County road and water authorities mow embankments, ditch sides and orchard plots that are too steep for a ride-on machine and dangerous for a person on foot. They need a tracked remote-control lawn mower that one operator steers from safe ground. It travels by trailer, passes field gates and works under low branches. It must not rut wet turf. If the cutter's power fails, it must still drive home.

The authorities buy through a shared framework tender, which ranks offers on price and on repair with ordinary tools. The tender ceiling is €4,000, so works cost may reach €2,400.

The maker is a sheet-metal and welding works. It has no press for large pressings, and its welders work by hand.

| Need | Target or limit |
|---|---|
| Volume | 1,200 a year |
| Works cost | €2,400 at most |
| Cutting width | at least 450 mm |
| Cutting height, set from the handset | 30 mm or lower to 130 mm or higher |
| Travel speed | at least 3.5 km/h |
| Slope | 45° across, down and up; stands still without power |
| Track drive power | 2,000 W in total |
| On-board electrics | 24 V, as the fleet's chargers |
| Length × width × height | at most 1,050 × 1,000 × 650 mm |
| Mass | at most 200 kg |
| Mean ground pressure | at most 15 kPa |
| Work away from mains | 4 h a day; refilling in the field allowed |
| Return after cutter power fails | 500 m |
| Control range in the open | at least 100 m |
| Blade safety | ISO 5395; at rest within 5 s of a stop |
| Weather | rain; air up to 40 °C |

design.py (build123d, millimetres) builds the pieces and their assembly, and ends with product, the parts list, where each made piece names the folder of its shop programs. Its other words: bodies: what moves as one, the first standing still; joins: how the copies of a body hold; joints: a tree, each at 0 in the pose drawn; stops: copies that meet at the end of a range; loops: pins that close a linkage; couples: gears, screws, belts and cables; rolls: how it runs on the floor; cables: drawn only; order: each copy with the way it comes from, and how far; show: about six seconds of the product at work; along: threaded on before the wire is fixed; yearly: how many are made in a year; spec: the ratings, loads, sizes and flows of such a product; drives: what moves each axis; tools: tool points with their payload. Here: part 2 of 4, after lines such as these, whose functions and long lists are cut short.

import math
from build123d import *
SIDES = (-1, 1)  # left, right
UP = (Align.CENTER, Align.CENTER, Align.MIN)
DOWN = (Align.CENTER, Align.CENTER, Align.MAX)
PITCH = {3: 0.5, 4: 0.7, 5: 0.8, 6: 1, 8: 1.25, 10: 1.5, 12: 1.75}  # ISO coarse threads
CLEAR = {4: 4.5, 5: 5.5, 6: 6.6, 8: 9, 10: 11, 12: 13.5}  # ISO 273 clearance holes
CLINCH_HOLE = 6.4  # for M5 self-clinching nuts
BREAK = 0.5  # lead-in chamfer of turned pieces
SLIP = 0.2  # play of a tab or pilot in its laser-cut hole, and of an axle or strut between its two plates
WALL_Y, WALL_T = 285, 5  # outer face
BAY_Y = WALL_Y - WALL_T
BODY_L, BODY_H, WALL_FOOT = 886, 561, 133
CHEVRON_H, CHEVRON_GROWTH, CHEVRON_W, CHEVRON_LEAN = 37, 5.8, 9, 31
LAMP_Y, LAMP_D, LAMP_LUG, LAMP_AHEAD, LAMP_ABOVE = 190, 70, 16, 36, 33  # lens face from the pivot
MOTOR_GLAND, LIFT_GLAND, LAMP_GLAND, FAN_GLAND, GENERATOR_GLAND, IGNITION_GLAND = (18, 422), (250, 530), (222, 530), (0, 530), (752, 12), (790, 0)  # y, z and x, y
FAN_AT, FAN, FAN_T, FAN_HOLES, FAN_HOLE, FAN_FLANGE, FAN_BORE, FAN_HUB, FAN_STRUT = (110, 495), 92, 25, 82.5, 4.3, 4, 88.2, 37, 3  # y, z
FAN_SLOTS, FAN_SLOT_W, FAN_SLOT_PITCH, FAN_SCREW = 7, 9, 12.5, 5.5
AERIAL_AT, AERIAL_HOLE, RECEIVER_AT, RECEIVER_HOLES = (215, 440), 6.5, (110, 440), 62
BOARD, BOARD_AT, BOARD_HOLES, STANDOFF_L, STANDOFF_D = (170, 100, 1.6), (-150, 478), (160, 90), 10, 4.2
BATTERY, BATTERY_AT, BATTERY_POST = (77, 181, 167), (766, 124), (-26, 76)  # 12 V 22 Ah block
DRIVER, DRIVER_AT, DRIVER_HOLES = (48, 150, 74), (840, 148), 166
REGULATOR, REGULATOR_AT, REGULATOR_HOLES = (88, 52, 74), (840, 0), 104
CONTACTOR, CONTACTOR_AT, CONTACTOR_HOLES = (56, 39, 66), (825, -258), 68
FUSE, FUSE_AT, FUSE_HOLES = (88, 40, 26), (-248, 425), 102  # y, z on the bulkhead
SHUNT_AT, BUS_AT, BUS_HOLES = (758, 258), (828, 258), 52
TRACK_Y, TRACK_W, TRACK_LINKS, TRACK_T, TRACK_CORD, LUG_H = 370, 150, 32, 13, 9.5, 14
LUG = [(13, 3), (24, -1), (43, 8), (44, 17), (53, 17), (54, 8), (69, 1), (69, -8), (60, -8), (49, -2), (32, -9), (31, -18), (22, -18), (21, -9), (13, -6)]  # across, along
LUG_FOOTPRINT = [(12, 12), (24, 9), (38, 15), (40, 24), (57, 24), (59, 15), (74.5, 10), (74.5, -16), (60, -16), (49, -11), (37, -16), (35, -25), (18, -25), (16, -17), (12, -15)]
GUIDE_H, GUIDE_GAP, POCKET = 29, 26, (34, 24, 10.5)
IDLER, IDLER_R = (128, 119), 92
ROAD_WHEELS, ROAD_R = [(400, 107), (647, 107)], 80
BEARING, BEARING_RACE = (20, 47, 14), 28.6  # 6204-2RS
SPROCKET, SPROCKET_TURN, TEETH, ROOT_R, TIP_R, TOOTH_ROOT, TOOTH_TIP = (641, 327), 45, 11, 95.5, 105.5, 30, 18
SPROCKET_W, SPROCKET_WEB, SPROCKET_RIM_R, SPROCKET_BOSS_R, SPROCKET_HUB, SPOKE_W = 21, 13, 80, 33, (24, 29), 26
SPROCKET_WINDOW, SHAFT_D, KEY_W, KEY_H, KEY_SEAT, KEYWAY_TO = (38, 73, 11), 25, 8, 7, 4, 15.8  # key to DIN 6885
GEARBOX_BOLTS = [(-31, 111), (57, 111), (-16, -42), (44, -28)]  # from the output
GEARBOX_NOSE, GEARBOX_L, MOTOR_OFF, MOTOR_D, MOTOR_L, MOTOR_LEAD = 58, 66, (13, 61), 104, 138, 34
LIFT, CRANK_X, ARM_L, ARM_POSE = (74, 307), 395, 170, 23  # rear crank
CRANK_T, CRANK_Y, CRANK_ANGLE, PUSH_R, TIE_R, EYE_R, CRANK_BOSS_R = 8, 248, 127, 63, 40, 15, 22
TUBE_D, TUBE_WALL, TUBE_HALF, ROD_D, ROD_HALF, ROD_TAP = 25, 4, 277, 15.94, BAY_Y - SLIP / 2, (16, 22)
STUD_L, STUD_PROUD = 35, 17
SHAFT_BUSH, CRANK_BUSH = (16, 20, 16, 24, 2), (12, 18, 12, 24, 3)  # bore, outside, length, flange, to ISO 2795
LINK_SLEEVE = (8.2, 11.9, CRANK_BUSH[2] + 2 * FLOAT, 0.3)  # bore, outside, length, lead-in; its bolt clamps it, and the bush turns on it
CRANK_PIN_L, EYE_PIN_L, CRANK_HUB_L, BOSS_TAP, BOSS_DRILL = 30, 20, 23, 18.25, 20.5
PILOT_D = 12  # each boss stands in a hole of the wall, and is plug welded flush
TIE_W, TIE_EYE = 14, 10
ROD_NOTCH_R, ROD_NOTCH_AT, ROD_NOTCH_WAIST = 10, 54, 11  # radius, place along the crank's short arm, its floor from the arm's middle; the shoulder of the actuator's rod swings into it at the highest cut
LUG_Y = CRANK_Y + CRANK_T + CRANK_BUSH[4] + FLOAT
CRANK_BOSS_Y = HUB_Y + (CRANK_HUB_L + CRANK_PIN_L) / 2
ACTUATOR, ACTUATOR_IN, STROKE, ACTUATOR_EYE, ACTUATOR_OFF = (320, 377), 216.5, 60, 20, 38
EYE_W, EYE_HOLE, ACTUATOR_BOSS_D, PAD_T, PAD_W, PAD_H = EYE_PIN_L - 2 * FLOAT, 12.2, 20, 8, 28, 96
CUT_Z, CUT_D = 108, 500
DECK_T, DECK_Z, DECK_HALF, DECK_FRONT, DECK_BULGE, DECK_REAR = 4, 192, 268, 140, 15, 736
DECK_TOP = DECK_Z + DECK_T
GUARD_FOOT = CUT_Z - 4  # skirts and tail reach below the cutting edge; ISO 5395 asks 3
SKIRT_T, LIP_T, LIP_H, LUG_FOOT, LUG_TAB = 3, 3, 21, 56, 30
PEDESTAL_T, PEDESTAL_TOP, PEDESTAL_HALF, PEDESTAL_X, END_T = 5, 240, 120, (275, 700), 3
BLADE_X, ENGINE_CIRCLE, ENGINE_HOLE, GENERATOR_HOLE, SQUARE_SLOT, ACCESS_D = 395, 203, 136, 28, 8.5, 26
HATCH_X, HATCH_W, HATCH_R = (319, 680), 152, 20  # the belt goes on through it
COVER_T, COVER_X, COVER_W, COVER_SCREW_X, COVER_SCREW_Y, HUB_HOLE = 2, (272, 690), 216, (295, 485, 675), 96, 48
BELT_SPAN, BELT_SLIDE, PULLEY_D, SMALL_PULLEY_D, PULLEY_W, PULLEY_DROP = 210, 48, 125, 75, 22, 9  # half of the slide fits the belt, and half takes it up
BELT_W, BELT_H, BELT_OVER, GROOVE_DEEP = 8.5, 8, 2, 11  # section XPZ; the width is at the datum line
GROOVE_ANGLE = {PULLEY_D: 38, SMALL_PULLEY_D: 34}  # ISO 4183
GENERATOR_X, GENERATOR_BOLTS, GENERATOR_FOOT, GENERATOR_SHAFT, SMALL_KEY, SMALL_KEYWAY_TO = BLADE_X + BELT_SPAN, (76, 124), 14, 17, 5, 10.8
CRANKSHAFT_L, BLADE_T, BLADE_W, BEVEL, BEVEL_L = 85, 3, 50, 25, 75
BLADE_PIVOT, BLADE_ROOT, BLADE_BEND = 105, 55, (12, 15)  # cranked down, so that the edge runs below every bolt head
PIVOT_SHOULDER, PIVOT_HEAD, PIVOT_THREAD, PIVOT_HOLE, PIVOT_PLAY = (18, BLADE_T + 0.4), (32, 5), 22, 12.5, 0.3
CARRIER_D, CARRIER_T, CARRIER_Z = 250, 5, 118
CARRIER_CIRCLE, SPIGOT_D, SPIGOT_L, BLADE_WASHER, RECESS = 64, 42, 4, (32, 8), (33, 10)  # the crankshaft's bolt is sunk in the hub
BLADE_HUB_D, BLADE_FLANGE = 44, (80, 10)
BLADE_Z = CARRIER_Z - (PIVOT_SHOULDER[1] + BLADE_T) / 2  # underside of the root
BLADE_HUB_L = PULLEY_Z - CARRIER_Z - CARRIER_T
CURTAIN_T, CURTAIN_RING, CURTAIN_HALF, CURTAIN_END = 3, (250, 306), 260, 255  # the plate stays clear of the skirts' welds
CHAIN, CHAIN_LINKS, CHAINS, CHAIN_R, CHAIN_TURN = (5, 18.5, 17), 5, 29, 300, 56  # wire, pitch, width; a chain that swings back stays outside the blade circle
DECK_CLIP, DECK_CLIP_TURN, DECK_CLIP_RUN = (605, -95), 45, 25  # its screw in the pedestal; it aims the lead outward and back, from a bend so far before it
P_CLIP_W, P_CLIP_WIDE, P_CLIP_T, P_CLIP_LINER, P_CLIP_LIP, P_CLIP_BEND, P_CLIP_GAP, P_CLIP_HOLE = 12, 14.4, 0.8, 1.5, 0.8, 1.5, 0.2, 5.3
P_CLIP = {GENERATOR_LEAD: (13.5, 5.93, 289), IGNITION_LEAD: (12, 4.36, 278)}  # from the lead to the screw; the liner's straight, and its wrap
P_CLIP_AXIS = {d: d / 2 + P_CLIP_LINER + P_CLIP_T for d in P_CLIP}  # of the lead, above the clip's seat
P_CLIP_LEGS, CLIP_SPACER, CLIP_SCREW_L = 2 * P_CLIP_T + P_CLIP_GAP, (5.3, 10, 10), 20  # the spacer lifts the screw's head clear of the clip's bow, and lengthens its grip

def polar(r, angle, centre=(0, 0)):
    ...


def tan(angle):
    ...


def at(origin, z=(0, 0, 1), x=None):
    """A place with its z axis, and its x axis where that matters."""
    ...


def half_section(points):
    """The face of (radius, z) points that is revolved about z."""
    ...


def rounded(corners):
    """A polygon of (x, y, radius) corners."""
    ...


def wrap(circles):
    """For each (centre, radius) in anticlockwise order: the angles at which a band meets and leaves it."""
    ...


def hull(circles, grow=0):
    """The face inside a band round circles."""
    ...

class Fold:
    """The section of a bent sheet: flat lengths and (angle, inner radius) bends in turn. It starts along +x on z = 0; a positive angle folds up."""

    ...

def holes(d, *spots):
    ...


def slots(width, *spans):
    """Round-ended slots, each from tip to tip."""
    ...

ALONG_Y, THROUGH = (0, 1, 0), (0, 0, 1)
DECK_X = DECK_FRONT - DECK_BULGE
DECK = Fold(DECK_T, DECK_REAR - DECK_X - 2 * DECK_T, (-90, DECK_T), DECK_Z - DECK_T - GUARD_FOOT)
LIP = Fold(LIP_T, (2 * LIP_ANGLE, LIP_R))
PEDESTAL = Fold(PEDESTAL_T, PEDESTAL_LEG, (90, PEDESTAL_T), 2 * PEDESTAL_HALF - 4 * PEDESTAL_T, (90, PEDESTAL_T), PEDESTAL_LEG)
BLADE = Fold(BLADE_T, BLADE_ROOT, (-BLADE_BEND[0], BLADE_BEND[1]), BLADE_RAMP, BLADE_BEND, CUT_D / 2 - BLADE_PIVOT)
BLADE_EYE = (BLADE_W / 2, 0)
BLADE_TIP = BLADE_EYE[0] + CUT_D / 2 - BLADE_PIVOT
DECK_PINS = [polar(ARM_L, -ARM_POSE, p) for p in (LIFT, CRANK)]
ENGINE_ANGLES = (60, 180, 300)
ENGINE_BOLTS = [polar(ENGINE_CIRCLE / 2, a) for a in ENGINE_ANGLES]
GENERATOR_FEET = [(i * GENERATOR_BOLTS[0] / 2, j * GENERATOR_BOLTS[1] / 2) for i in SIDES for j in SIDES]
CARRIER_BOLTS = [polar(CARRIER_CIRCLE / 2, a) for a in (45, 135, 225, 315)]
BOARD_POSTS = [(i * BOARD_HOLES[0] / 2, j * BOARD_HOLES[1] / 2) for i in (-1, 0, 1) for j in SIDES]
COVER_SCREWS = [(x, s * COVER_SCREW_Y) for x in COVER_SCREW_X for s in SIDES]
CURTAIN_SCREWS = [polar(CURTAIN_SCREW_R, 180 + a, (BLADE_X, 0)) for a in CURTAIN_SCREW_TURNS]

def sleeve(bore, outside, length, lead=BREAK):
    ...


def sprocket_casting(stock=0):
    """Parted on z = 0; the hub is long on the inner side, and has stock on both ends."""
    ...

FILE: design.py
def keyed_bore(d, key, to, z0, z1):
    """An H7 bore with lead-ins and a DIN 6885 keyway toward +x."""
    r = d / 2
    with BuildPart() as bore:
        revolve(half_section([(0, z0), (r + BREAK, z0), (r, z0 + BREAK), (r, z1 - BREAK), (r + BREAK, z1), (0, z1)]), Axis.Z)
        with Locations((to / 2, 0, z0)):
            Box(to, key, z1 - z0, align=UP)
    return bore.part


def make_sprocket():
    with BuildPart() as sprocket:
        add(sprocket_casting())
        add(keyed_bore(SHAFT_D, KEY_W, KEYWAY_TO, -SPROCKET_HUB[1], SPROCKET_W / 2), mode=Mode.SUBTRACT)
    return sprocket.part


# Lift


def make_lift_shaft():
    with BuildPart() as shaft:
        Cylinder(TUBE_D / 2, 2 * TUBE_HALF)
        Cylinder(TUBE_D / 2 - TUBE_WALL, 2 * TUBE_HALF, mode=Mode.SUBTRACT)
        seat, drill, deep = SHAFT_BUSH[1] / 2, (SHAFT_BUSH[1] - 0.5) / 2, SHAFT_BUSH[2]
        for s in SIDES:  # seats of the bushes, which end in the drill's cone
            revolve(half_section([(r, s * (TUBE_HALF - z)) for r, z in ((0, 0), (seat, 0), (seat, deep), (drill, deep), (0, deep + drill * tan(31)))]), Axis.Z, mode=Mode.SUBTRACT)
    return shaft.part


def make_pivot_rod():
    """It stands between the walls as a strut; a stud in each end clamps the wall to it."""
    (tapped, drilled), core = ROD_TAP, (10 - PITCH[10]) / 2
    with BuildPart() as rod:
        Cylinder(ROD_D / 2, 2 * ROD_HALF)
        for s in SIDES:  # M10, over its tap drill
            revolve(half_section([(r, s * (ROD_HALF - deep)) for r, deep in ((0, 0), (5, 0), (5, tapped), (core, tapped), (core, drilled - core * tan(31)), (0, drilled))]), Axis.Z, mode=Mode.SUBTRACT)
    return rod.part


BUSH_SEATS, PUSH_HOLE = [(ARM_L, 0), polar(TIE_R, CRANK_ANGLE)], polar(PUSH_R, CRANK_ANGLE)


def crank_outline():
    with BuildSketch() as crank:
        add(hull([((0, 0), CRANK_BOSS_R), ((ARM_L, 0), EYE_R)]))
        add(hull([((0, 0), CRANK_BOSS_R), (PUSH_HOLE, EYE_R - 2)]))
        Circle(TUBE_D / 2 + 0.15, mode=Mode.SUBTRACT)
        with Locations(polar(ROD_NOTCH_WAIST + ROD_NOTCH_R, CRANK_ANGLE - 90, polar(ROD_NOTCH_AT, CRANK_ANGLE))):
            Circle(ROD_NOTCH_R, mode=Mode.SUBTRACT)
    return crank.sketch


def make_bell_crank():
    with BuildPart() as crank:
        extrude(crank_outline(), CRANK_T, dir=THROUGH)
        extrude(holes(CRANK_BUSH[1], *BUSH_SEATS), CRANK_T, mode=Mode.SUBTRACT)
        extrude(holes(10, PUSH_HOLE), CRANK_T, mode=Mode.SUBTRACT)  # M10
    return crank.part


def make_crank_hub():
    return sleeve(CRANK_BUSH[1], TUBE_D, CRANK_HUB_L)


def boss_profile(outside, length, pilot):
    """(radius, z) from the pin's seat to the end of the pilot."""
    r, tip, end = outside / 2, PILOT_D / 2, length + pilot
    return [(r - BREAK, 0), (r, BREAK), (r, length - BREAK), (r - BREAK, length), (tip, length), (tip, end - BREAK), (tip - BREAK, end)]


def boss(*sizes):
    outside, core = boss_profile(*sizes), (10 - PITCH[10]) / 2
    bore = [(0, BOSS_DRILL + core * tan(20)), (core, BOSS_DRILL), (core, BOSS_TAP), (5, BOSS_TAP), (5, 0)]  # M10, over its tap drill
    with BuildPart() as part:
        revolve(half_section([*outside, (0, outside[-1][1]), *bore]), Axis.Z)
    return part.part


CRANK_BOSS, ACTUATOR_BOSS = (TUBE_D, BAY_Y - CRANK_BOSS_Y, WALL_T), (ACTUATOR_BOSS_D, BAY_Y - PAD_T - CRANK_Y, PAD_T + WALL_T)


def make_crank_boss():
    return boss(*CRANK_BOSS)


def make_actuator_boss():
    return boss(*ACTUATOR_BOSS)


def make_actuator_pad():
    """It backs the web between two chevrons, and leads the actuator's thrust into the whole wall."""
    lean = PAD_H / 2 * tan(CHEVRON_LEAN)
    with BuildPart() as pad:
        extrude(rounded([(-PAD_W / 2, 0, 0), (lean - PAD_W / 2, -PAD_H / 2, 4), (lean + PAD_W / 2, -PAD_H / 2, 4), (PAD_W / 2, 0, 4), (lean + PAD_W / 2, PAD_H / 2, 4), (lean - PAD_W / 2, PAD_H / 2, 4)]), PAD_T, dir=THROUGH)
        extrude(holes(PILOT_D + SLIP, (0, 0)), PAD_T, mode=Mode.SUBTRACT)
    return pad.part


def make_link_sleeve():
    return sleeve(*LINK_SLEEVE)


TIE_HOLES = [(0, 0), (CRANK_X - LIFT[0], 0)]


def tie_outline():
    with BuildSketch() as tie:
        add(slots(TIE_W, TIE_HOLES))
        add(holes(2 * TIE_EYE, *TIE_HOLES))
    return tie.sketch


def make_tie_rod():
    with BuildPart() as tie:
        extrude(tie_outline(), CRANK_T)
        extrude(holes(8, *TIE_HOLES), CRANK_T, mode=Mode.SUBTRACT)  # M8
    return tie.part


# Deck


def deck_outline():
    spot = lambda x, y: (x - DECK_X, y)
    with BuildSketch() as deck:
        with BuildLine():
            ThreePointArc((DECK_BULGE, DECK_HALF), (0, 0), (DECK_BULGE, -DECK_HALF))
            Polyline((DECK_BULGE, -DECK_HALF), (DECK.legs[0], -DECK_HALF), (DECK.legs[0], DECK_HALF), (DECK_BULGE, DECK_HALF))
        make_face()
        with Locations(spot(sum(HATCH_X) / 2, 0)):
            RectangleRounded(HATCH_X[1] - HATCH_X[0], HATCH_W, HATCH_R, mode=Mode.SUBTRACT)
        add(slots(ACCESS_D, *[(spot(BLADE_X, 0), polar((ENGINE_CIRCLE + ACCESS_D) / 2, a, spot(BLADE_X, 0))) for a in ENGINE_ANGLES]), mode=Mode.SUBTRACT)  # a socket reaches the engine's bolts
        add(holes(CLINCH_HOLE, *[spot(*p) for p in COVER_SCREWS + CURTAIN_SCREWS]), mode=Mode.SUBTRACT)
        with Locations(*[spot(x, s * DECK_HALF) for x, _ in DECK_PINS for s in SIDES]):  # notches that place the lugs
            Rectangle(LUG_TAB + SLIP, 2 * (DECK_HALF - LUG_Y), mode=Mode.SUBTRACT)
    return deck.sketch


def make_deck_plate():
    with BuildPart() as deck:
        extrude(deck_outline(), DECK_T, dir=THROUGH)
        extrude(DECK.on(1) * Fold(DECK_T, *DECK.legs[1:]).section(-DECK_HALF), 2 * DECK_HALF, dir=ALONG_Y)
    return deck.part


def skirt_outline():
    length, height = DECK_REAR - DECK_T - DECK_FRONT, DECK_Z - GUARD_FOOT
    return rounded([(0, 0, 0), (0, -height, height - 4), (length, -height, 6), (length, 0, DECK_T)])


def make_skirt():
    with BuildPart() as skirt:
        extrude(skirt_outline(), SKIRT_T, dir=THROUGH)
    return skirt.part


def make_deck_lip():
    with BuildPart() as lip:
        extrude(LIP.section(0), LIP_H, dir=ALONG_Y)
    return lip.part


def lug_outline():
    height = DECK_PINS[0][1] - DECK_TOP
    with BuildSketch() as lug:
        with BuildLine():
            Polyline(polar(EYE_R, 160), (-LUG_FOOT / 2, -height), (LUG_FOOT / 2, -height), polar(EYE_R, 20))
            ThreePointArc(polar(EYE_R, 20), (0, EYE_R), polar(EYE_R, 160))
        make_face()
        with Locations((0, -height)):
            Rectangle(LUG_TAB, 2 * DECK_T)
    return lug.sketch


def make_deck_lug():
    with BuildPart() as lug:
        extrude(lug_outline(), CRANK_T, dir=THROUGH)
        extrude(holes(8, (0, 0)), CRANK_T, mode=Mode.SUBTRACT)  # M8
    return lug.part


def pedestal_holes():
    """x across the top, y along the machine."""
    spot = lambda x, y: (PEDESTAL.legs[2] / 2 + y, x)
    with BuildSketch() as top:
        add(holes(ENGINE_HOLE, spot(BLADE_X, 0)))
        add(holes(CLEAR[8], *[spot(BLADE_X + x, y) for x, y in ENGINE_BOLTS]))
        add(slots(GENERATOR_HOLE, [spot(GENERATOR_X + e * (GENERATOR_HOLE + BELT_SLIDE) / 2, 0) for e in SIDES]))
        with Locations(*[spot(GENERATOR_X + x, y) for x, y in GENERATOR_FEET]):  # the generator slides to tighten its belt; the slots hold the square necks of DIN 603 M8
            Rectangle(SQUARE_SLOT, SQUARE_SLOT + BELT_SLIDE)
    return top.sketch


PEDESTAL_TAP = PEDESTAL.on(2, PEDESTAL.legs[2] / 2 + DECK_CLIP[1], DECK_CLIP[0])


def make_pedestal():
    with BuildPart() as pedestal:
        extrude(PEDESTAL.section(PEDESTAL_X[0]), PEDESTAL_X[1] - PEDESTAL_X[0], dir=ALONG_Y)
        extrude(PEDESTAL.on(2) * pedestal_holes(), PEDESTAL_T, dir=(-1, 0, 0), mode=Mode.SUBTRACT)
        extrude(PEDESTAL_TAP * holes(5, (0, 0)), PEDESTAL_T, dir=(-1, 0, 0), mode=Mode.SUBTRACT)  # M5, for the ignition lead's clip
    return pedestal.part


def make_pedestal_end():
    """Two of them shut the belt in."""
    half, height, corner = PEDESTAL_HALF - PEDESTAL_T - SLIP, PEDESTAL_TOP - PEDESTAL_T - DECK_TOP, PEDESTAL_T + 1
    with BuildPart() as end:
        extrude(rounded([(-half, 0, 0), (half, 0, 0), (half, height, corner), (-half, height, corner)]), END_T, dir=THROUGH)
    return end.part


def make_belt_cover():
    """The origin is on the crankshaft."""
    with BuildPart() as cover:
        with BuildSketch():
            with Locations((sum(COVER_X) / 2 - BLADE_X, 0)):
                RectangleRounded(COVER_X[1] - COVER_X[0], COVER_W, 10)
            Circle(HUB_HOLE / 2, mode=Mode.SUBTRACT)
            add(holes(CLEAR[5], *[(x - BLADE_X, y) for x, y in COVER_SCREWS]), mode=Mode.SUBTRACT)
        extrude(amount=COVER_T)
    return cover.part


def make_curtain_plate():
    """It reaches from under the deck's front edge to the chains. The origin is on the crankshaft."""
    inner, outer = CURTAIN_RING
    with BuildPart() as plate_part:
        with BuildSketch():
            Circle(outer)
            Circle(inner, mode=Mode.SUBTRACT)
            with Locations((CURTAIN_END - BLADE_X, 0)):
                Rectangle(2 * outer, 2 * CURTAIN_HALF, align=(Align.MAX, Align.CENTER), mode=Mode.INTERSECT)
            add(holes(CLEAR[5], *[(x - BLADE_X, y) for x, y in CURTAIN_SCREWS]), mode=Mode.SUBTRACT)
        extrude(amount=CURTAIN_T)
    return plate_part.part


def make_curtain_chain():
    """It hangs from z = 0, where both legs of its cut top link are welded on."""
    wire, pitch, width = CHAIN
    inside = pitch - 0.5  # the links bite into each other a little, and make one solid
    with BuildPart() as chain:
        for k in range(CHAIN_LINKS):
            with BuildSketch(Plane.XZ if k % 2 else Plane.YZ):
                with Locations((0, -k * pitch)):
                    SlotOverall(inside + 2 * wire, width, rotation=90)
                    SlotOverall(inside, width - 2 * wire, rotation=90, mode=Mode.SUBTRACT)
            extrude(amount=wire / 2, both=True)
        Box(2 * width, 2 * width, 2 * width, align=UP, mode=Mode.SUBTRACT)
    return chain.part


def groove_half(d, deep):
    """Half the groove's width at that depth under the rim."""
    return BELT_W / 2 + (BELT_OVER - deep) * tan(GROOVE_ANGLE[d] / 2)


def pulley_rim(d):
    """(radius, z) up the rim, with its SPZ groove."""
    top, mid, mouth, floor = d / 2 + BELT_OVER, PULLEY_W / 2, groove_half(d, 0), groove_half(d, GROOVE_DEEP)
    return [(top - BREAK, 0), (top, BREAK), (top, mid - mouth), (top - GROOVE_DEEP, mid - floor), (top - GROOVE_DEEP, mid + floor), (top, mid + mouth), (top, PULLEY_W - BREAK), (top - BREAK, PULLEY_W)]


def pulley(d, bore, key, to):
    with BuildPart() as part:
        revolve(half_section([(0, 0), *pulley_rim(d), (0, PULLEY_W)]), Axis.Z)
        add(keyed_bore(bore, key, to, 0, PULLEY_W), mode=Mode.SUBTRACT)
    return part.part


def make_engine_pulley():
    return pulley(PULLEY_D, SHAFT_D, KEY_W, KEYWAY_TO)


def make_generator_pulley():
    return pulley(SMALL_PULLEY_D, GENERATOR_SHAFT, SMALL_KEY, SMALL_KEYWAY_TO)


def blade_hub_profile():
    """(radius, z) from the spigot up to the pulley."""
    spigot, flange, t, body = SPIGOT_D / 2 - 0.1, BLADE_FLANGE[0] / 2, BLADE_FLANGE[1], BLADE_HUB_D / 2
    return [(spigot - BREAK, -SPIGOT_L), (spigot, BREAK - SPIGOT_L), (spigot, 0), (flange - BREAK, 0), (flange, BREAK), (flange, t - BREAK), (flange - BREAK, t), (body + 2, t), (body, t + 2), (body, BLADE_HUB_L - BREAK), (body - BREAK, BLADE_HUB_L)]


RECESS_PROFILE = [(RECESS[0] / 2 + BREAK, -SPIGOT_L), (RECESS[0] / 2, BREAK - SPIGOT_L), (RECESS[0] / 2, RECESS[1])]


def make_blade_hub():
    with BuildPart() as hub:
        revolve(half_section([(0, RECESS[1]), *RECESS_PROFILE[::-1], *blade_hub_profile(), (0, BLADE_HUB_L)]), Axis.Z)
        add(keyed_bore(SHAFT_D, KEY_W, KEYWAY_TO, RECESS[1], BLADE_HUB_L), mode=Mode.SUBTRACT)
        extrude(holes(8, *CARRIER_BOLTS), BLADE_FLANGE[1], mode=Mode.SUBTRACT)  # M8
    return hub.part


def carrier_outline():
    with BuildSketch() as carrier:
        Circle(CARRIER_D / 2)
        Circle(SPIGOT_D / 2 + 0.05, mode=Mode.SUBTRACT)
        add(holes(CLEAR[8], *CARRIER_BOLTS), mode=Mode.SUBTRACT)
        add(holes(PIVOT_HOLE, *[(s * BLADE_PIVOT, 0) for s in SIDES]), mode=Mode.SUBTRACT)
    return carrier.sketch


def make_blade_carrier():
    with BuildPart() as carrier:
        extrude(carrier_outline(), CARRIER_T)
    return carrier.part


def blade_washer_outline():
    with BuildSketch() as washer:
        Circle(BLADE_WASHER[0] / 2)
        Circle(CLEAR[10] / 2, mode=Mode.SUBTRACT)
    return washer.sketch


def make_blade_washer():
    with BuildPart() as part:
        extrude(blade_washer_outline(), BLADE_WASHER[1])
    return part.part


def blade_outline(tip=BLADE_TIP):
    """A round root about the pivot, and a tip on the cutting circle."""
    with BuildSketch() as blade:
        add(slots(BLADE_W, [(0, 0), (tip + BLADE_W, 0)]))
        add(holes(CUT_D, (tip - CUT_D / 2, 0)), mode=Mode.INTERSECT)
        add(holes(PIVOT_SHOULDER[0] + PIVOT_PLAY, BLADE_EYE), mode=Mode.SUBTRACT)
    return blade.sketch


def make_blade():
    """It swings on one pivot: it flies out at speed, and folds back under the carrier at a stone."""
    edge = CUT_Z - BLADE_Z
    with BuildPart() as blade:
        extrude(BLADE.section(-BLADE_W / 2), BLADE_W, dir=ALONG_Y)
        extrude(blade_outline(), BLADE_W, both=True, mode=Mode.INTERSECT)
        with BuildSketch(Plane.YZ.offset(BLADE_TIP - BEVEL_L)):  # the leading edge; it turns clockwise seen from above
            Polygon((-BLADE_W / 2, edge), (BLADE_T / tan(BEVEL) - BLADE_W / 2, edge + BLADE_T), (-BLADE_W / 2, edge + BLADE_T), align=None)
        extrude(amount=BEVEL_L, dir=(1, 0, 0), mode=Mode.SUBTRACT)
    return blade.part


def make_control_board():
    with BuildPart() as board:
        Box(*BOARD, align=UP)
        extrude(holes(3.2, *BOARD_POSTS), BOARD[2], mode=Mode.SUBTRACT)
    return board.part


# Bought units

TRACK_WHEELS = [(SPROCKET, ROOT_R), (IDLER, IDLER_R), (ROAD_WHEELS[1], ROAD_R)]


def track_stations():
    """Places at each half pitch on the track's inner face, from a core on the sprocket: x across, y along, z outward."""
    runs, spans = [], wrap(TRACK_WHEELS)
    for k, ((c, r), (on, off)) in enumerate(zip(TRACK_WHEELS, spans)):
        c2, r2 = TRACK_WHEELS[(k + 1) % 3]
        runs.append((math.radians(off - on) * (r + TRACK_CORD), lambda s, c=c, r=r, on=on: (polar(r, a := on + math.degrees(s / (r + TRACK_CORD)), c), a)))
        runs.append((math.dist(polar(r, off, c), polar(r2, off, c2)), lambda s, c=c, r=r, off=off: (polar(s, off + 90, polar(r, off, c)), off)))
    loop = sum(length for length, _ in runs)
    first = math.radians((SPROCKET_TURN - 180 / TEETH - spans[0][0]) % 360) * (ROOT_R + TRACK_CORD)
    for k in range(2 * TRACK_LINKS):
        s = (first + k * loop / (2 * TRACK_LINKS)) % loop
        for length, spot in runs:
            if s <= length:
                point, angle = spot(s)
                yield at((*point, 0), (*polar(1, angle), 0), (0, 0, 1))
                break
            s -= length


def make_track():
    with BuildPart() as lug:
        with BuildSketch(Plane.XY.offset(TRACK_T - 4)):
            Polygon(*LUG_FOOTPRINT[::-1], align=None)
        with BuildSketch(Plane.XY.offset(TRACK_T + LUG_H)):
            Polygon(*LUG[::-1], align=None)
        loft(ruled=True)
    with BuildPart() as guide:
        for z, inner, outer, long in ((2, 0, 16, 23), (-GUIDE_H + 7, 2, 11, 12), (-GUIDE_H, 4, 8, 5)):
            with BuildSketch(Plane.XY.offset(z)):
                with Locations((GUIDE_GAP / 2 + inner, 0)):
                    Rectangle(outer - inner, long, align=(Align.MIN, Align.CENTER))
        loft(ruled=True)
    with BuildPart() as pocket:
        with Locations((0, 0, POCKET[2])):
            Box(POCKET[1], POCKET[0], POCKET[2] + 5, align=DOWN)
        with BuildSketch(Plane.XY.offset(POCKET[2])):  # the cross slit that lets mud out
            for s in SIDES:
                Rectangle(2.5, 20, rotation=s * 35)
        extrude(amount=TRACK_T)
    stations = list(track_stations())
    link = [turn * part.part for part in (lug, guide) for turn in (Rotation(0, 0, 0), Rotation(0, 0, 180))]
    with BuildPart() as track:
        extrude(hull(TRACK_WHEELS, TRACK_T) - hull(TRACK_WHEELS), TRACK_W / 2, both=True)
        add([place * solid for place in stations[::2] for solid in link], clean=False)
        add([place * pocket.part for place in stations[1::2]], mode=Mode.SUBTRACT, clean=False)
        add(Solid.make_box(BODY_L, LUG_H, 2 * TRACK_W, Plane((0, -LUG_H, -TRACK_W))), mode=Mode.SUBTRACT, clean=False)  # the ground flattens the lugs that roll onto it
    return track.part


GEARBOX_OUT = TRACK_Y - SPROCKET_HUB[1] - BAY_Y  # from the flange to the shaft's shoulder
OUTPUT_SEAT = SPROCKET_HUB[1] + SPROCKET_W / 2 - 1


def gearmotor(hand):
    """Its flange lies on z = 0 and its output points to +z; hand -1 is the mirror image."""
    motor = (MOTOR_OFF[0], hand * MOTOR_OFF[1])
    bolts = [(x, hand * y) for x, y in GEARBOX_BOLTS]
    with BuildPart() as unit:
        extrude(hull([((0, 0), 48), (motor, MOTOR_D / 2 + 3)]), GEARBOX_L, dir=(0, 0, -1))
        fillet(unit.edges().group_by(Axis.Z)[0], 6)
        for bolt, centre in zip(bolts, (motor, motor, (0, 0), (0, 0))):
            extrude(hull([(centre, 30), (bolt, 11)]), 16, dir=(0, 0, -1))
        Cylinder(GEARBOX_NOSE / 2, GEARBOX_OUT - 10, align=UP)  # bearing nose with its lip seal
        chamfer(unit.edges().group_by(Axis.Z)[-1], 2)
        with Locations((*motor, -GEARBOX_L)):
            Cylinder(MOTOR_D / 2 - 4, MOTOR_L - 30, align=DOWN)
            Cylinder(MOTOR_D / 2 - 8, MOTOR_L, align=DOWN)  # brake and Hall sensors
            with PolarLocations(MOTOR_D / 2 - 3, 16):
                Box(6, 5, MOTOR_L - 36, align=DOWN)  # cooling ribs
        with Locations((motor[0], motor[1] + hand * MOTOR_LEAD, -GEARBOX_L - MOTOR_L)):
            Cylinder(8, 8, align=DOWN)  # cable gland
        extrude(holes(8, *bolts), -16, mode=Mode.SUBTRACT)  # M8
        Cylinder(16.05, 2 * (GEARBOX_OUT - 10), mode=Mode.SUBTRACT)
    return unit.part


def make_left_gearmotor():
    return gearmotor(1)


def make_right_gearmotor():
    return gearmotor(-1)


def key(w, h, length, edge=0.3):
    """DIN 6885 A along x, its underside on z = 0."""
    with BuildPart() as part:
        with BuildSketch():
            SlotOverall(length, w)
        extrude(amount=h)
        if edge:
            chamfer(part.faces().sort_by(Axis.Z)[0].edges() + part.faces().sort_by(Axis.Z)[-1].edges(), edge)
    return part.part


def key_seat(w, h, length):
    return key(w - 0.03, h, length, 0)  # P9


OUTPUT_KEY, CRANKSHAFT_KEY, GENERATOR_KEY = (KEY_W, KEY_H, 32), (KEY_W, KEY_H, 50), (SMALL_KEY, SMALL_KEY, 16)
OUTPUT_KEYWAY, CRANKSHAFT_KEYWAY, GENERATOR_KEYWAY = [at((r, 0, z), (1, 0, 0), THROUGH) for r, z in (
    (SHAFT_D / 2 - KEY_SEAT, GEARBOX_OUT + OUTPUT_SEAT / 2), (SHAFT_D / 2 - KEY_SEAT, -PULLEY_DROP - 27), (GENERATOR_SHAFT / 2 - 3, -PULLEY_DROP - 10.5))]


def make_output_shaft():
    with BuildPart() as shaft:
        end = GEARBOX_OUT + OUTPUT_SEAT
        revolve(half_section([(0, 10.2 - GEARBOX_OUT), (16, 10.2 - GEARBOX_OUT), (16, GEARBOX_OUT), (SHAFT_D / 2 - 0.01, GEARBOX_OUT), (SHAFT_D / 2 - 0.01, end - 1), (SHAFT_D / 2 - 1, end), (6, end), (6, end + 21), (5, end + 22), (0, end + 22)]), Axis.Z)
        add(OUTPUT_KEYWAY * key_seat(*OUTPUT_KEY), mode=Mode.SUBTRACT)
    return shaft.part


ACTUATOR_GLAND = at((ACTUATOR_OFF + 26, 0, 30), (1, 0, 0))


def make_actuator_housing():
    """The rear pin lies along y at the origin, the rod points to +z, the motor lies at +x."""
    top = ACTUATOR_IN - 17
    with BuildPart() as housing:
        with BuildSketch(Plane.XY.offset(14)):
            with Locations((ACTUATOR_OFF / 2, 0)):
                SlotCenterToCenter(ACTUATOR_OFF, 42)
        extrude(amount=26)
        fillet(housing.edges().group_by(Axis.Z)[0] + housing.edges().group_by(Axis.Z)[-1], 2.5)
        Box(ACTUATOR_EYE, EYE_W, 14, align=UP)
        Cylinder(ACTUATOR_EYE / 2, EYE_W, rotation=(90, 0, 0))
        Cylinder(EYE_HOLE / 2, EYE_W, rotation=(90, 0, 0), mode=Mode.SUBTRACT)
        with Locations((0, 0, 40)):
            Cylinder(16.5, top - 40, align=UP)
        with Locations((0, 0, top)):
            Cylinder(18, 14, align=DOWN)  # end cap with the wiper
        with Locations((0, 0, 42)):
            Cylinder(ACTUATOR_EYE / 2 + 0.1, top, align=UP, mode=Mode.SUBTRACT)
        with Locations(ACTUATOR_GLAND):
            Cylinder(5, 8, align=DOWN)
    return housing.part


def make_actuator_motor():
    with BuildPart() as motor:
        with Locations((ACTUATOR_OFF, 0, 40)):
            Cylinder(18, 76, align=UP)
            fillet(motor.edges().group_by(Axis.Z)[-1], 2)
            Cylinder(6, 79, align=UP)  # bearing boss
    return motor.part


def make_actuator_rod():
    """Its eye is at the origin."""
    with BuildPart() as rod:
        with Locations((0, 0, ACTUATOR_EYE / 2)):
            Cylinder(ACTUATOR_EYE / 2, ACTUATOR_IN + ACTUATOR_EYE / 2 - 42, align=DOWN)
        chamfer(rod.edges().group_by(Axis.Z)[-1], 2)
        Cylinder(EYE_HOLE / 2, 2 * ACTUATOR_EYE, rotation=(90, 0, 0), mode=Mode.SUBTRACT)
        with GridLocations(0, EYE_W + 2, 1, 2):
            Box(ACTUATOR_EYE, 2, 32, mode=Mode.SUBTRACT)  # flats of the eye
    return rod.part


CASE_H, SHROUD_H, ENGINE_H, BORE_Z = 125, 190, 225, 56  # above the engine's mounting face
DRUM_R, SNOUT = 122, [(-60, 232, 188), (-130, 222, 182), (-185, 196, 170), (-208, 150, 152)]  # blower housing: x, width, top
STOP_TERMINAL, EARTH_STUD, SOLENOID, SOLENOID_AT = (94, -16, 68), (94, 16, 68), (30, 50), (102, 0, 102)

def make_engine_block():
    with BuildPart() as block:
        Cylinder(80, 10, align=UP)
        for bolt in ENGINE_BOLTS:
            extrude(hull([((0, 0), 45), (bolt, 12)]), 18, dir=THROUGH)
        with BuildSketch(Plane.XY.offset(10)):
            RectangleRounded(170, 164, 55)
        extrude(amount=CASE_H - 10)
        with BuildSketch(Plane.XY.offset(40)):  # flange of the sump
            RectangleRounded(182, 176, 61)
        extrude(amount=10)
        with Locations(at((-70, 0, BORE_Z), (-1, 0, 0))):
            Cylinder(37, 110, align=UP)
        for k in range(9):  # fins of barrel and head
            with BuildSketch(Plane.YZ.offset(-118 - 8 * k)):
                with Locations((0, BORE_Z)):
                    RectangleRounded(108, 104, 14)
            extrude(amount=3)
        with BuildSketch(Plane.YZ.offset(-182)):  # valve cover
            with Locations((0, BORE_Z)):
                RectangleRounded(72, 72, 16)
        extrude(amount=-18, taper=8)
        with BuildSketch(Plane.YZ.offset(-182)):
            with Locations((0, BORE_Z)):
                with GridLocations(80, 78, 2, 2):
                    RegularPolygon(6, 6)
        extrude(amount=-6)
        with Locations((-150, 0, BORE_Z)):
            Cylinder(15, 150, rotation=(90, 0, 0))  # inlet and exhaust ports
        with Locations((-150, -93, BORE_Z)):
            Box(36, 38, 36)  # carburettor
            Cylinder(18, 46, align=DOWN)
            Cylinder(5, 54, align=DOWN)
        with Locations(*[at(spot, (1, 0, 0)) for spot in (STOP_TERMINAL, EARTH_STUD)]):
            Cylinder(4, 14, align=DOWN)
        with Locations(at((30, 70, 40), (0, 1, 1))):  # oil filler with its dipstick
            Cylinder(11, 80, align=UP)
            with Locations((0, 0, 72)):
                Cylinder(15, 14, align=UP)
        with Locations(at((0, 82, 24), ALONG_Y)):  # oil drain plug
            add(hexagon(16, 10))
        extrude(holes(8, *ENGINE_BOLTS), 18, mode=Mode.SUBTRACT)  # M8
        Cylinder(16.05, 100, align=UP, mode=Mode.SUBTRACT)
    return block.part


def grip(length, stem, lean, turn=0):
    """A T handle across x on a stem along z."""
    with BuildPart() as handle:
        Cone(7, 11, stem, align=UP)
        with BuildSketch(mode=Mode.PRIVATE) as bar:
            RectangleRounded(length, 16, 6)
            Rectangle(length, 8, align=(Align.CENTER, Align.MAX), mode=Mode.SUBTRACT)
        with Locations(Location((0, 0, stem), (0, lean, turn))):
            add(Solid.revolve(bar.face(), 360, Axis.X))
    return handle.part


def dome(width, top):
    """A section of the blower housing's snout."""
    shoulder = CASE_H + (top - CASE_H) / 4
    with BuildSketch() as face:
        with BuildLine():
            Polyline((-width / 2, shoulder), (-width / 2, CASE_H), (width / 2, CASE_H), (width / 2, shoulder))
            Spline((width / 2, shoulder), (0.36 * width, top - (top - shoulder) / 5), (0, top), (-0.36 * width, top - (top - shoulder) / 5), (-width / 2, shoulder), tangents=((0, 1), (0, -1)))
        make_face()
    return face.face()


def make_engine_covers():
    with BuildPart() as covers:
        with Locations((0, 0, CASE_H)):  # blower housing: a drum, and a snout that falls over the cylinder
            Cylinder(DRUM_R, SHROUD_H - CASE_H, align=UP)
        fillet(covers.edges().group_by(Axis.Z)[-1], 26)
        loft([Plane.YZ.offset(x) * dome(width, top) for x, width, top in SNOUT])
        with Locations((0, 0, SHROUD_H)):
            Cone(92, 80, ENGINE_H - SHROUD_H, align=UP)  # recoil starter
        fillet(covers.edges().group_by(Axis.Z)[-1], 5)
        for z in (5, 13.5, 22):
            with Locations((0, 0, SHROUD_H + z)):
                for field in range(6):  # air grid, in fields between broad ribs
                    with PolarLocations(90 - z / 3, 5, 60 * field + 8, 52):
                        Box(14, 11, 6, align=UP, mode=Mode.SUBTRACT)
        with BuildSketch(Plane.XY.offset(40)):  # air cleaner
            with Locations((-140, -140)):
                RectangleRounded(110, 56, 16)
        extrude(amount=140)
        fillet(covers.edges().filter_by(lambda e: abs(e.center().Z - 180) < 0.01 and e.center().Y < -110 and e.center().X < -80), 10)
        with Locations((-140, -105, CASE_H + 15)):
            Box(60, 40, 30)
        with Locations((14, -132, SHROUD_H + 11)):
            Box(16, 114, 10)  # rope guide
        add(Location((14, -182, SHROUD_H + 12), (0, 25, 0)) * grip(52, 32, -42))  # starter grip
        add(Location((-32, 74, SHROUD_H + 18), (-90, 0, 0)) * Rotation(0, -22, 0) * grip(70, 34, 0, 28))  # choke grip
    return covers.part


def make_fuel_tank():
    """On the carburettor's side, with the whole engine between it and the silencer"""
    with BuildPart() as tank:
        with BuildSketch(Plane.XY.offset(70)):
            with Locations((35, -140)):
                RectangleRounded(170, 90, 30)
        extrude(amount=110)
        fillet(tank.edges().group_by(Axis.Z)[-1] + tank.edges().group_by(Axis.Z)[0], 14)
        with Locations((0, 0, CASE_H)):
            Cylinder(DRUM_R, SHROUD_H, align=UP, mode=Mode.SUBTRACT)
        with Locations((70, -148, 180)):
            Cylinder(22, 16, align=UP)  # filler cap
    return tank.part


SILENCER, SILENCER_AT, SHIELD_GAP = (120, 86, 96), (-130, 118, BORE_Z - 4), 8


def make_silencer():
    with BuildPart() as silencer:
        with Locations(SILENCER_AT):
            Box(*SILENCER)
        fillet(silencer.edges(), 16)
        with Locations(at((-185, 125, 40), (-1, 0, 0))):  # outlet, with its spark arrester
            Cylinder(12, 14, align=UP)
            with Locations((0, 0, 12)):
                Cylinder(15, 14, align=UP)
                with PolarLocations(15, 10):
                    Box(6, 4, 11, align=UP, mode=Mode.SUBTRACT)
    return silencer.part


def make_heat_shield():
    """A pressed guard over the silencer's top and outer side, on four spacers."""
    length, width, height = SILENCER
    side, top = width / 2 + SHIELD_GAP, height / 2 + SHIELD_GAP
    with BuildPart() as shield:
        for t, mode in ((1, Mode.ADD), (0, Mode.SUBTRACT)):
            extrude(Plane.YZ * rounded([(-width / 2, 10 - height / 2, 0), (side + t, 10 - height / 2, 0), (side + t, top + t, 20 + t), (-width / 2, top + t, 0)]), length / 2 + 4, both=True, mode=mode)
        with Locations(Plane.XZ.offset(-side)):
            with GridLocations(14, 0, 5, 1):
                Box(6, 56, 4, mode=Mode.SUBTRACT)  # cooling slots
            with GridLocations(80, 50, 2, 2):
                Cylinder(3, SHIELD_GAP, align=UP)
    return shield.part


def make_brake_solenoid():
    """While it is fed, it holds the flywheel's spring brake off; the engine's cable ends in its plug."""
    d, length = SOLENOID
    with BuildPart() as solenoid:
        Cylinder(d / 2, length, rotation=(90, 0, 0))
        fillet(solenoid.edges().filter_by(GeomType.CIRCLE), 2)
        Box(d / 2 + 2, length - 10, d - 6, align=(Align.MAX, Align.CENTER, Align.CENTER))  # bracket
        with Locations((0, -length / 2, 0)):
            Box(14, 16, 14)  # plug
    return solenoid.part


def make_crankshaft():
    with BuildPart() as shaft:
        r, end = SHAFT_D / 2 - 0.01, -CRANKSHAFT_L
        revolve(half_section([(0, 99.8), (16, 99.8), (16, -PULLEY_DROP), (r, -PULLEY_DROP), (r, end + 1), (r - 1, end), (5, end), (5, end + 30), (0, end + 30)]), Axis.Z)  # M10 in its end
        add(CRANKSHAFT_KEYWAY * key_seat(*CRANKSHAFT_KEY), mode=Mode.SUBTRACT)
    return shaft.part


GENERATOR_H, GENERATOR_R, GENERATOR_BOLT_HOLE, ROTOR_R, ROTOR_Z = 120, 60, 12, 28, (25, 75)


def make_generator():
    with BuildPart() as generator:
        with BuildSketch():
            RectangleRounded(GENERATOR_BOLTS[0] + 40, GENERATOR_BOLTS[1] + 24, 14)
        extrude(amount=GENERATOR_FOOT)
        Cylinder(GENERATOR_R - 5, GENERATOR_H, align=UP)
        fillet(generator.edges().group_by(Axis.Z)[-1], 6)
        with PolarLocations(GENERATOR_R - 4, 18, 10):
            Box(8, 4, GENERATOR_H - 12, align=UP)  # cooling ribs
        with Locations(at((0, GENERATOR_R - 8, 35), ALONG_Y)):
            Cylinder(7, 14, align=UP)  # cable gland
        extrude(holes(GENERATOR_BOLT_HOLE, *GENERATOR_FEET), GENERATOR_FOOT, mode=Mode.SUBTRACT)  # they clear the bolts' square necks, so that the nuts clamp the foot to the pedestal
        Cylinder(12.05, 90, align=UP, mode=Mode.SUBTRACT)
        with Locations((0, 0, sum(ROTOR_Z) / 2)):
            Cylinder(ROTOR_R + 0.5, ROTOR_Z[1] - ROTOR_Z[0] + 0.2, mode=Mode.SUBTRACT)
    return generator.part


def make_generator_shaft():
    with BuildPart() as shaft:
        r, end = GENERATOR_SHAFT / 2 - 0.01, 1 - PULLEY_DROP - PULLEY_W
        revolve(half_section([(0, 89.8), (12, 89.8), (12, -PULLEY_DROP), (r, -PULLEY_DROP), (r, end + 0.5), (r - 0.5, end), (3, end), (3, end + 18), (0, end + 18)]), Axis.Z)  # M6 in its end
        with Locations((0, 0, sum(ROTOR_Z) / 2)):
            Cylinder(ROTOR_R, ROTOR_Z[1] - ROTOR_Z[0])  # rotor with its magnets
        add(GENERATOR_KEYWAY * key_seat(*GENERATOR_KEY), mode=Mode.SUBTRACT)
    return shaft.part


def make_belt():
    back, low = groove_half(PULLEY_D, 0), groove_half(PULLEY_D, BELT_H)  # its cogs are left out
    path = hull([((0, 0), PULLEY_D / 2), ((BELT_SPAN, 0), SMALL_PULLEY_D / 2)]).face().outer_wire()
    start, way = path @ 0, path % 0
    out = Vector(way.Y, -way.X) * (1 if Vector(way.Y, -way.X).dot(start - path.center()) > 0 else -1)
    with BuildPart() as belt:
        with BuildSketch(Plane(start, x_dir=out, z_dir=way)):
            Polygon((BELT_OVER, -back), (BELT_OVER, back), (BELT_OVER - BELT_H, low), (BELT_OVER - BELT_H, -low), align=None)
        sweep(path=path)
    return belt.part


def make_lamp_housing():
    """The lens lies on z = 0 and looks along +z; y is up."""
    r, pivot = LAMP_D / 2, (-LAMP_ABOVE, -LAMP_AHEAD)
    with BuildPart() as housing:
        Cylinder(r, 16, align=DOWN)
        chamfer(housing.edges().filter_by(GeomType.CIRCLE), 1)
        Cylinder(r - 9, 24, align=DOWN)
        with Locations((0, 0, -16)):
            with PolarLocations(r - 8, 14):
                Box(14, 3, 9, align=DOWN)  # cooling fins
        extrude(Plane.YZ * hull([(pivot, 6.5), ((-15, -26), 6)]), LAMP_LUG / 2, both=True)
        extrude(Plane.YZ * holes(CLEAR[5], pivot), LAMP_LUG / 2, both=True, mode=Mode.SUBTRACT)
        Cylinder(r - 3, 6, align=DOWN, mode=Mode.SUBTRACT)
        with Locations((0, 0, -3)):
            Cylinder(r - 1.5, 3, align=DOWN, mode=Mode.SUBTRACT)  # the bezel keeps the lens
    return housing.part


def make_lamp_lens():
    with BuildPart() as lens:
        with Locations((0, 0, -3)):
            Cylinder(LAMP_D / 2 - 1.5, 3, align=DOWN)
        with Locations((0, 0, 1)):
            Cylinder(LAMP_D / 2 - 3, 7, align=DOWN)
            for radius, count in ((23.5, 10), (9.5, 4)):
                with PolarLocations(radius, count):
                    Cone(2, 6.2, 1.5, align=DOWN, mode=Mode.SUBTRACT)  # a reflector cup for each LED
    return lens.part


def make_battery():
    with BuildPart() as battery:
        Box(*BATTERY, align=UP)
        fillet(battery.edges().filter_by(Axis.Z), 4)
        with Locations(*[(BATTERY_POST[0], s * BATTERY_POST[1], BATTERY[2]) for s in SIDES]):
            Box(12, 12, 5, align=UP)
            Cylinder(4, 9, align=UP)  # terminals with their bolts
    return battery.part


FOOT_T = 3  # mounting feet of the electrical units


def feet(span, width, d=CLEAR[5]):
    """A mounting foot along x with a hole at each end."""
    with BuildSketch() as foot:
        RectangleRounded(span + 12, width, 3)
        add(holes(d, (-span / 2, 0), (span / 2, 0)), mode=Mode.SUBTRACT)
    return foot.sketch


def make_motor_driver():
    with BuildPart() as driver:
        extrude(feet(DRIVER_HOLES, 30), FOOT_T)
        Box(DRIVER[1], DRIVER[0], DRIVER[2], align=UP)
        with Locations(*[(0, s * DRIVER[0] / 2, 14 + 10 * k) for s in SIDES for k in range(6)]):
            Box(DRIVER[1] - 10, 8, 5, mode=Mode.SUBTRACT)  # cooling fins
        with Locations(*[(x, 0, DRIVER[2]) for x in (-55, -20, 20, 55)]):
            Box(16, 14, 6, align=UP)  # sockets: motor, signals, plus, minus
    return driver.part


REGULATOR_SOCKETS, GENERATOR_SOCKET = [(x, 16, REGULATOR[2] + 5) for x in (-30, 0, 30)], (GENERATOR_GLAND[1], REGULATOR[1] / 2 + 5, 65)  # plus, senses, minus


def make_regulator():
    length, width, height = REGULATOR
    with BuildPart() as regulator:
        extrude(feet(REGULATOR_HOLES, 30), FOOT_T)
        Box(*REGULATOR, align=UP)
        with Locations(*[(8 * k, -width / 2, 8) for k in range(-4, 5)]):
            Box(5, 64, height, align=UP, mode=Mode.SUBTRACT)  # upright fins, before the louvres
        with Locations(*REGULATOR_SOCKETS, at(GENERATOR_SOCKET, ALONG_Y)):
            Box(14, 14, 5, align=DOWN)
    return regulator.part


CONTACTOR_STUDS, COIL_SOCKET = [(x, 0, CONTACTOR[2] + 10) for x in (-14, 14)], (0, -12, CONTACTOR[2] + 5)


def make_contactor():
    with BuildPart() as contactor:
        extrude(feet(CONTACTOR_HOLES, 20), FOOT_T)
        Box(*CONTACTOR, align=UP)
        with Locations(*CONTACTOR_STUDS):
            Cylinder(4, 10, align=DOWN)
        with Locations(COIL_SOCKET):
            Box(8, 6, 5, align=DOWN)
    return contactor.part


FUSE_FEED, FUSE_WAYS = (FUSE[0] / 2 + 8, 10, 16), [(x, y, FUSE[2] + 8) for x, y in ((-13, 10), (-13, -10), (15, 0))]  # the ways of 175, 70 and 10 A


def make_fuse_holder():
    with BuildPart() as holder:
        extrude(feet(FUSE_HOLES, 20), FOOT_T)
        Box(*FUSE, align=UP)
        with Locations(at(FUSE_FEED, (1, 0, 0)), *FUSE_WAYS):
            Cylinder(4, 8, align=DOWN)
    return holder.part


SHUNT_STUDS, SHUNT_SOCKET = [(x, 0, 24) for x in (-14, 14)], (0, 8, 21)


def make_shunt():
    with BuildPart() as shunt:
        extrude(feet(BUS_HOLES, 20), FOOT_T)
        Box(BUS_HOLES - 12, 26, 16, align=UP)
        with Locations(*SHUNT_STUDS):
            Cylinder(4, 8, align=DOWN)
        with Locations(SHUNT_SOCKET):
            Box(8, 6, 5, align=DOWN)
    return shunt.part


def make_fan_frame():
    """The air leaves toward -z."""
    with BuildPart() as frame:
        with BuildSketch(Plane.XY, Plane.XY.offset(FAN_T - FAN_FLANGE)):
            RectangleRounded(FAN, FAN, 4)
            with GridLocations(FAN_HOLES, FAN_HOLES, 2, 2):
                Circle(FAN_HOLE / 2, mode=Mode.SUBTRACT)
        extrude(amount=FAN_FLANGE)
        Cylinder(FAN / 2 - 0.2, FAN_T, align=UP)
        Cylinder(FAN_BORE / 2, FAN_T, align=UP, mode=Mode.SUBTRACT)
        with BuildSketch():  # the motor's base, in the rings of the finger guard
            Circle(FAN_HUB / 2)
            for r in (36, 27):
                add(holes(2 * r + 2, (0, 0)) - holes(2 * r, (0, 0)))
        extrude(amount=FAN_STRUT)
        with PolarLocations(0, 2, 0, 180):
            Box(FAN_BORE + 1, 4, FAN_STRUT, align=UP)
    return frame.part


def make_fan_rotor():
    low, high, tip = FAN_STRUT + 0.4, FAN_T - 0.5, FAN_BORE / 2 - 1.2
    with BuildPart() as vane:
        for r, lean in ((FAN_HUB / 2 - 3, 48), (tip, 28)):
            with BuildSketch(Plane.YZ.offset(r).shift_origin((r, 0, (low + high) / 2))):
                Rectangle(0.75 * (high - low) / polar(1, lean)[1], 1.2, rotation=lean)
        loft()
        Cylinder(tip, FAN_T, align=UP, mode=Mode.INTERSECT)
    with BuildPart() as rotor:
        with Locations((0, 0, low)):
            Cylinder(FAN_HUB / 2, high - low, align=UP)
        with PolarLocations(0, 7):
            add(vane.part)
    return rotor.part


def make_minus_post():
    with BuildPart() as post:
        extrude(feet(BUS_HOLES, 20), FOOT_T)
        Box(BUS_HOLES - 12, 30, 16, align=UP)
        with Locations((0, 0, 16)):
            with GridLocations(13, 14, 3, 2):
                Cylinder(3.5, 8, align=UP)
    return post.part


def make_receiver():
    with BuildPart() as receiver:
        extrude(feet(RECEIVER_HOLES, 14, 3.4), 2)
        Box(RECEIVER_HOLES - 12, 28, 14, align=UP)
        fillet(receiver.edges().group_by(Axis.Z)[-1], 1.5)
    return receiver.part


def panel_device(front, behind, d=22):
    """A device whose collar seats on z = 0: (radius, z) in front of the panel, and its length behind."""
    with BuildPart() as device:
        revolve(half_section([(0, -behind), (d / 2, -behind), (d / 2, 0), *front]), Axis.Z)
    return device.part


def make_stop_body():
    with BuildPart() as body:
        add(panel_device([(14.75, 0), (14.75, 10), (13.75, 11), (9.2, 11), (9.2, 4), (0, 4)], 13))
    return body.part


def make_stop_head():
    with BuildPart() as head:
        with Locations((0, 0, 20)):
            Cylinder(20, 19, align=UP)
        fillet(head.edges().group_by(Axis.Z)[-1], 9)
        with Locations((0, 0, 9)):
            Cylinder(9.1, 12, align=UP)
    return head.part


def make_stop_contacts():
    with BuildPart() as contacts:
        with Locations((0, 0, -13)):
            Box(29.5, 29.5, 6, align=DOWN)
            with GridLocations(10, 0, 2, 1):
                Box(9.7, 38, 34, align=DOWN)
    return contacts.part


def make_reset_body():
    return panel_device([(14.75, 0), (14.75, 9), (12.75, 11), (11.4, 11), (11.4, 5), (0, 5)], 40)


def make_reset_cap():
    with BuildPart() as cap:
        with Locations((0, 0, 5)):
            Cylinder(11.25, 6, align=UP)
        fillet(cap.edges().group_by(Axis.Z)[-1], 0.8)
    return cap.part


def make_key_switch():
    with BuildPart() as switch:
        add(panel_device([(14.5, 0), (14.5, 8), (9, 12), (0, 12)], 36))
        with Locations((0, 0, 12)):
            Box(18, 3, 22, align=UP)  # key
    return switch.part


def make_voltmeter():
    return panel_device([(14.5, 0), (14.5, 10), (13, 12), (0, 12)], 36)


def make_charge_socket():
    return panel_device([(15, 0), (15, 3), (12, 3), (12, 12), (10, 14), (0, 14)], 30)


def make_aerial():
    return panel_device([(5, 0), (5, 14), (4, 18), (3, 34), (0, 35)], 10, 6.35)


def cable_gland(d, flats, height, bore):
    """It seats on z = 0, with its thread below."""
    neck, cap = 0.41 * flats, 0.556 * flats
    with BuildPart() as gland:
        add(hexagon(flats, 3.5))
        revolve(half_section([(0, -8), (d / 2, -8), (d / 2, 0), (neck, 0), (neck, 5.5), (cap, 5.5), (cap, height - 6), (cap - 0.4, height - 5), (neck, height), (0, height)]), Axis.Z)
        Cylinder(bore / 2, 2 * height, mode=Mode.SUBTRACT)
    return gland.part


def p_clip_band(d):
    """It seats on z = 0; the lead runs along y above the origin, and the screw is at +x."""
    screw, axis = P_CLIP[d][0], P_CLIP_AXIS[d]
    end = screw + P_CLIP_W / 2
    r, bend, upper = axis - P_CLIP_T / 2, P_CLIP_BEND + P_CLIP_T / 2, 1.5 * P_CLIP_T + P_CLIP_GAP  # in the middle of the band
    fall = math.degrees(math.asin((axis - upper - bend) / (r + bend)))
    knee = polar(r + bend, -fall, (0, axis))
    with BuildPart() as band:
        with BuildLine(Plane.XZ) as path:
            Line((end, P_CLIP_T / 2), (0, P_CLIP_T / 2))
            CenterArc((0, axis), r, -90, -270 - fall)
            CenterArc(knee, bend, 180 - fall, 90 + fall)
            Line((knee[0], upper), (end, upper))
        with BuildSketch(Plane((end, 0, P_CLIP_T / 2), x_dir=ALONG_Y, z_dir=(-1, 0, 0))):
            Rectangle(P_CLIP_W, P_CLIP_T)
        sweep(path=path.line)
        extrude(holes(P_CLIP_HOLE, (screw, 0)), P_CLIP_LEGS, mode=Mode.SUBTRACT)
        fillet(band.edges().filter_by(Axis.Z).group_by(Axis.X)[-1], 0.4 * P_CLIP_W)
    return band.part


def p_clip_liner(d):
    _, straight, turn = P_CLIP[d]
    with BuildPart() as liner:
        with BuildSketch(Plane.YZ) as channel:  # it grips the band's edges
            with Locations((0, (P_CLIP_T + P_CLIP_LINER - P_CLIP_LIP) / 2)):
                Rectangle(P_CLIP_WIDE, P_CLIP_T + P_CLIP_LINER + P_CLIP_LIP)
            with Locations((0, P_CLIP_T / 2)):
                Rectangle(P_CLIP_W + 0.1, P_CLIP_T + 0.1, mode=Mode.SUBTRACT)
            Rectangle(P_CLIP_W - 4, 2 * P_CLIP_LIP, align=(Align.CENTER, Align.MAX), mode=Mode.SUBTRACT)
        extrude(amount=straight)
        revolve(channel.sketch, Axis((0, 0, P_CLIP_AXIS[d]), ALONG_Y), turn)
        split(bisect_by=Plane.XY)  # the screw presses the lips flat
    return liner.part


# Standard parts

HEX = {5: (8, 3.5, 4.7, 6.3), 6: (10, 4, 5.2, 7), 8: (13, 5.3, 6.8, 9.2), 10: (16, 6.4, 8.4, 11.4), 12: (18, 7.5, 10.8, 14.4)}  # across flats, head, nut, lock nut


def hexagon(flats, height):
    with BuildPart() as part:
        with BuildSketch():
            RegularPolygon(flats / 2, 6, major_radius=False)
        extrude(amount=height)
        Cone(0.48 * flats + 1.732 * height, 0.48 * flats, height, align=UP, mode=Mode.INTERSECT)
    return part.part


def shank(d, length):
    tip = min(0.6, 0.12 * d)
    return half_section([(0, 0), (d / 2, 0), (d / 2, tip - length), (d / 2 - tip, -length), (0, -length)])


def hex_bolt(d, length):
    with BuildPart() as bolt:
        add(hexagon(*HEX[d][:2]))
        revolve(shank(d, length), Axis.Z)
    return bolt.part


def threaded_rod(d, length):
    with BuildPart() as rod:
        revolve(shank(d, length), Axis.Z)
    return rod.part


def make_blade_bolt():
    """The shoulder's end seats on z = 0."""
    (d, shoulder), (head, height) = PIVOT_SHOULDER, PIVOT_HEAD
    top = shoulder + height
    with BuildPart() as bolt:
        revolve(half_section([(0, 0), (d / 2, 0), (d / 2, shoulder), (head / 2, shoulder), (head / 2, top - 3), (head / 2 - 6, top), (0, top)]), Axis.Z)
        revolve(shank(12, PIVOT_THREAD), Axis.Z)
        with BuildSketch(Plane.XY.offset(top)):
            RegularPolygon(4, 6, major_radius=False)
        extrude(amount=-height, mode=Mode.SUBTRACT)
    return bolt.part


def make_carriage_bolt():
    with BuildPart() as bolt:
        with BuildSketch(Plane.XZ):
            with BuildLine():
                Polyline((0, 4.5), (0, 0), (10, 0))
                TangentArc((0, 4.5), (10, 0), tangent=(1, 0))
            make_face()
        revolve(axis=Axis.Z)
        Box(8, 8, 5, align=DOWN)
        revolve(shank(8, 30), Axis.Z)
    return bolt.part


def make_flange_nut():
    with BuildPart() as part:
        add(nut(8, height=8))
        revolve(half_section([(4, 0), (8.95, 0), (8.95, 1.2), (6.4, 2.3), (4, 2.3)]), Axis.Z)
    return part.part


def make_fan_screw():
    r = FAN_SCREW / 2
    with BuildPart() as screw:
        revolve(half_section([(0, -13), (0.55, -13), (r, -8.6), (r, 0), (5.2, 0), (5.2, 2.6), (3.5, 4.5), (0, 4.5)]), Axis.Z)
        with Locations((0, 0, 4.5)):
            with PolarLocations(0, 2, 0, 180):
                Box(5.5, 1, 2.4, align=DOWN, mode=Mode.SUBTRACT)
    return screw.part


def make_pivot_stud():
    with BuildPart() as stud:
        revolve(shank(10, STUD_L), Axis.Z)
        with BuildSketch():
            RegularPolygon(2.5, 6, major_radius=False)
        extrude(amount=-6, mode=Mode.SUBTRACT)
    return stud.part


def make_bracket_stud():
    with BuildPart() as stud:
        Cylinder(2.5, 12, align=UP)
        chamfer(stud.edges().sort_by(Axis.Z)[-1], 0.6)
    return stud.part


def flange_bolt(length):
    with BuildPart() as bolt:
        add(hexagon(13, 8.1))
        revolve(half_section([(0, 0), (9, 0), (9, 1.2), (6.4, 2.3), (0, 2.3)]), Axis.Z)
        revolve(shank(8, length), Axis.Z)
    return bolt.part


def nut(d, flats=None, height=None):
    with BuildPart() as part:
        add(hexagon(flats or HEX[d][0], height or HEX[d][2]))
        Cylinder(d / 2, 40, mode=Mode.SUBTRACT)
    return part.part


def lock_nut(d):
    flats, _, body, height = HEX[d]
    with BuildPart() as part:
        add(nut(d))
        revolve(half_section([(d / 2, body), (0.47 * flats, body), (0.42 * flats, height), (d / 2, height)]), Axis.Z)
    return part.part


def socket_screw(d, length, head, height, flats, top=None):
    """A cap screw, or a button head if it narrows to top."""
    with BuildPart() as screw:
        with BuildSketch(Plane.XZ):
            with BuildLine():
                Polyline((head / 2, 0.15 * height), (head / 2, 0), (0, 0), (0, height), ((top or head) / 2, height))
                RadiusArc((top / 2, height), (head / 2, 0.15 * height), 0.55 * head) if top else Line((head / 2, height), (head / 2, 0.15 * height))
            make_face()
        revolve(axis=Axis.Z)
        revolve(shank(d, length), Axis.Z)
        with BuildSketch(Plane.XY.offset(height)):
            RegularPolygon(flats / 2, 6, major_radius=False)
        extrude(amount=-0.55 * height, mode=Mode.SUBTRACT)
    return screw.part


def shoulder_screw(length):
    """ISO 7379, 12 across with an M10 end; the shoulder's end seats on z = 0."""
    top = length + 9
    with BuildPart() as screw:
        revolve(half_section([(0, 0), (5.7, 0), (5.98, 0.3), (5.98, length), (9, length), (9, top - 0.6), (8.4, top), (0, top)]), Axis.Z)
        revolve(shank(10, 16), Axis.Z)
        with BuildSketch(Plane.XY.offset(top)):
            RegularPolygon(3, 6, major_radius=False)
        extrude(amount=-5, mode=Mode.SUBTRACT)
    return screw.part


def bush(bore, outside, length, flange, t):
    """The flange's underside seats on z = 0."""
    with BuildPart() as part:
        revolve(half_section([(bore / 2, t), (flange / 2, t), (flange / 2, 0), (outside / 2, 0), (outside / 2, t - length + 0.4), (outside / 2 - 0.4, t - length), (bore / 2, t - length)]), Axis.Z)
    return part.part


def make_bearing_inner_ring():
    with BuildPart() as ring:
        add(sleeve(BEARING[0], BEARING_RACE, BEARING[2], 0))
        chamfer(ring.edges().filter_by(GeomType.CIRCLE).sort_by(SortBy.RADIUS)[:2], BREAK)
    return ring.part


def make_clinch_nut():
    with BuildPart() as part:
        revolve(half_section([(2.5, -0.9), (CLINCH_HOLE / 2, -0.9), (CLINCH_HOLE / 2, 0), (4.35, 0), (4.35, 2), (2.5, 2)]), Axis.Z)
    return part.part
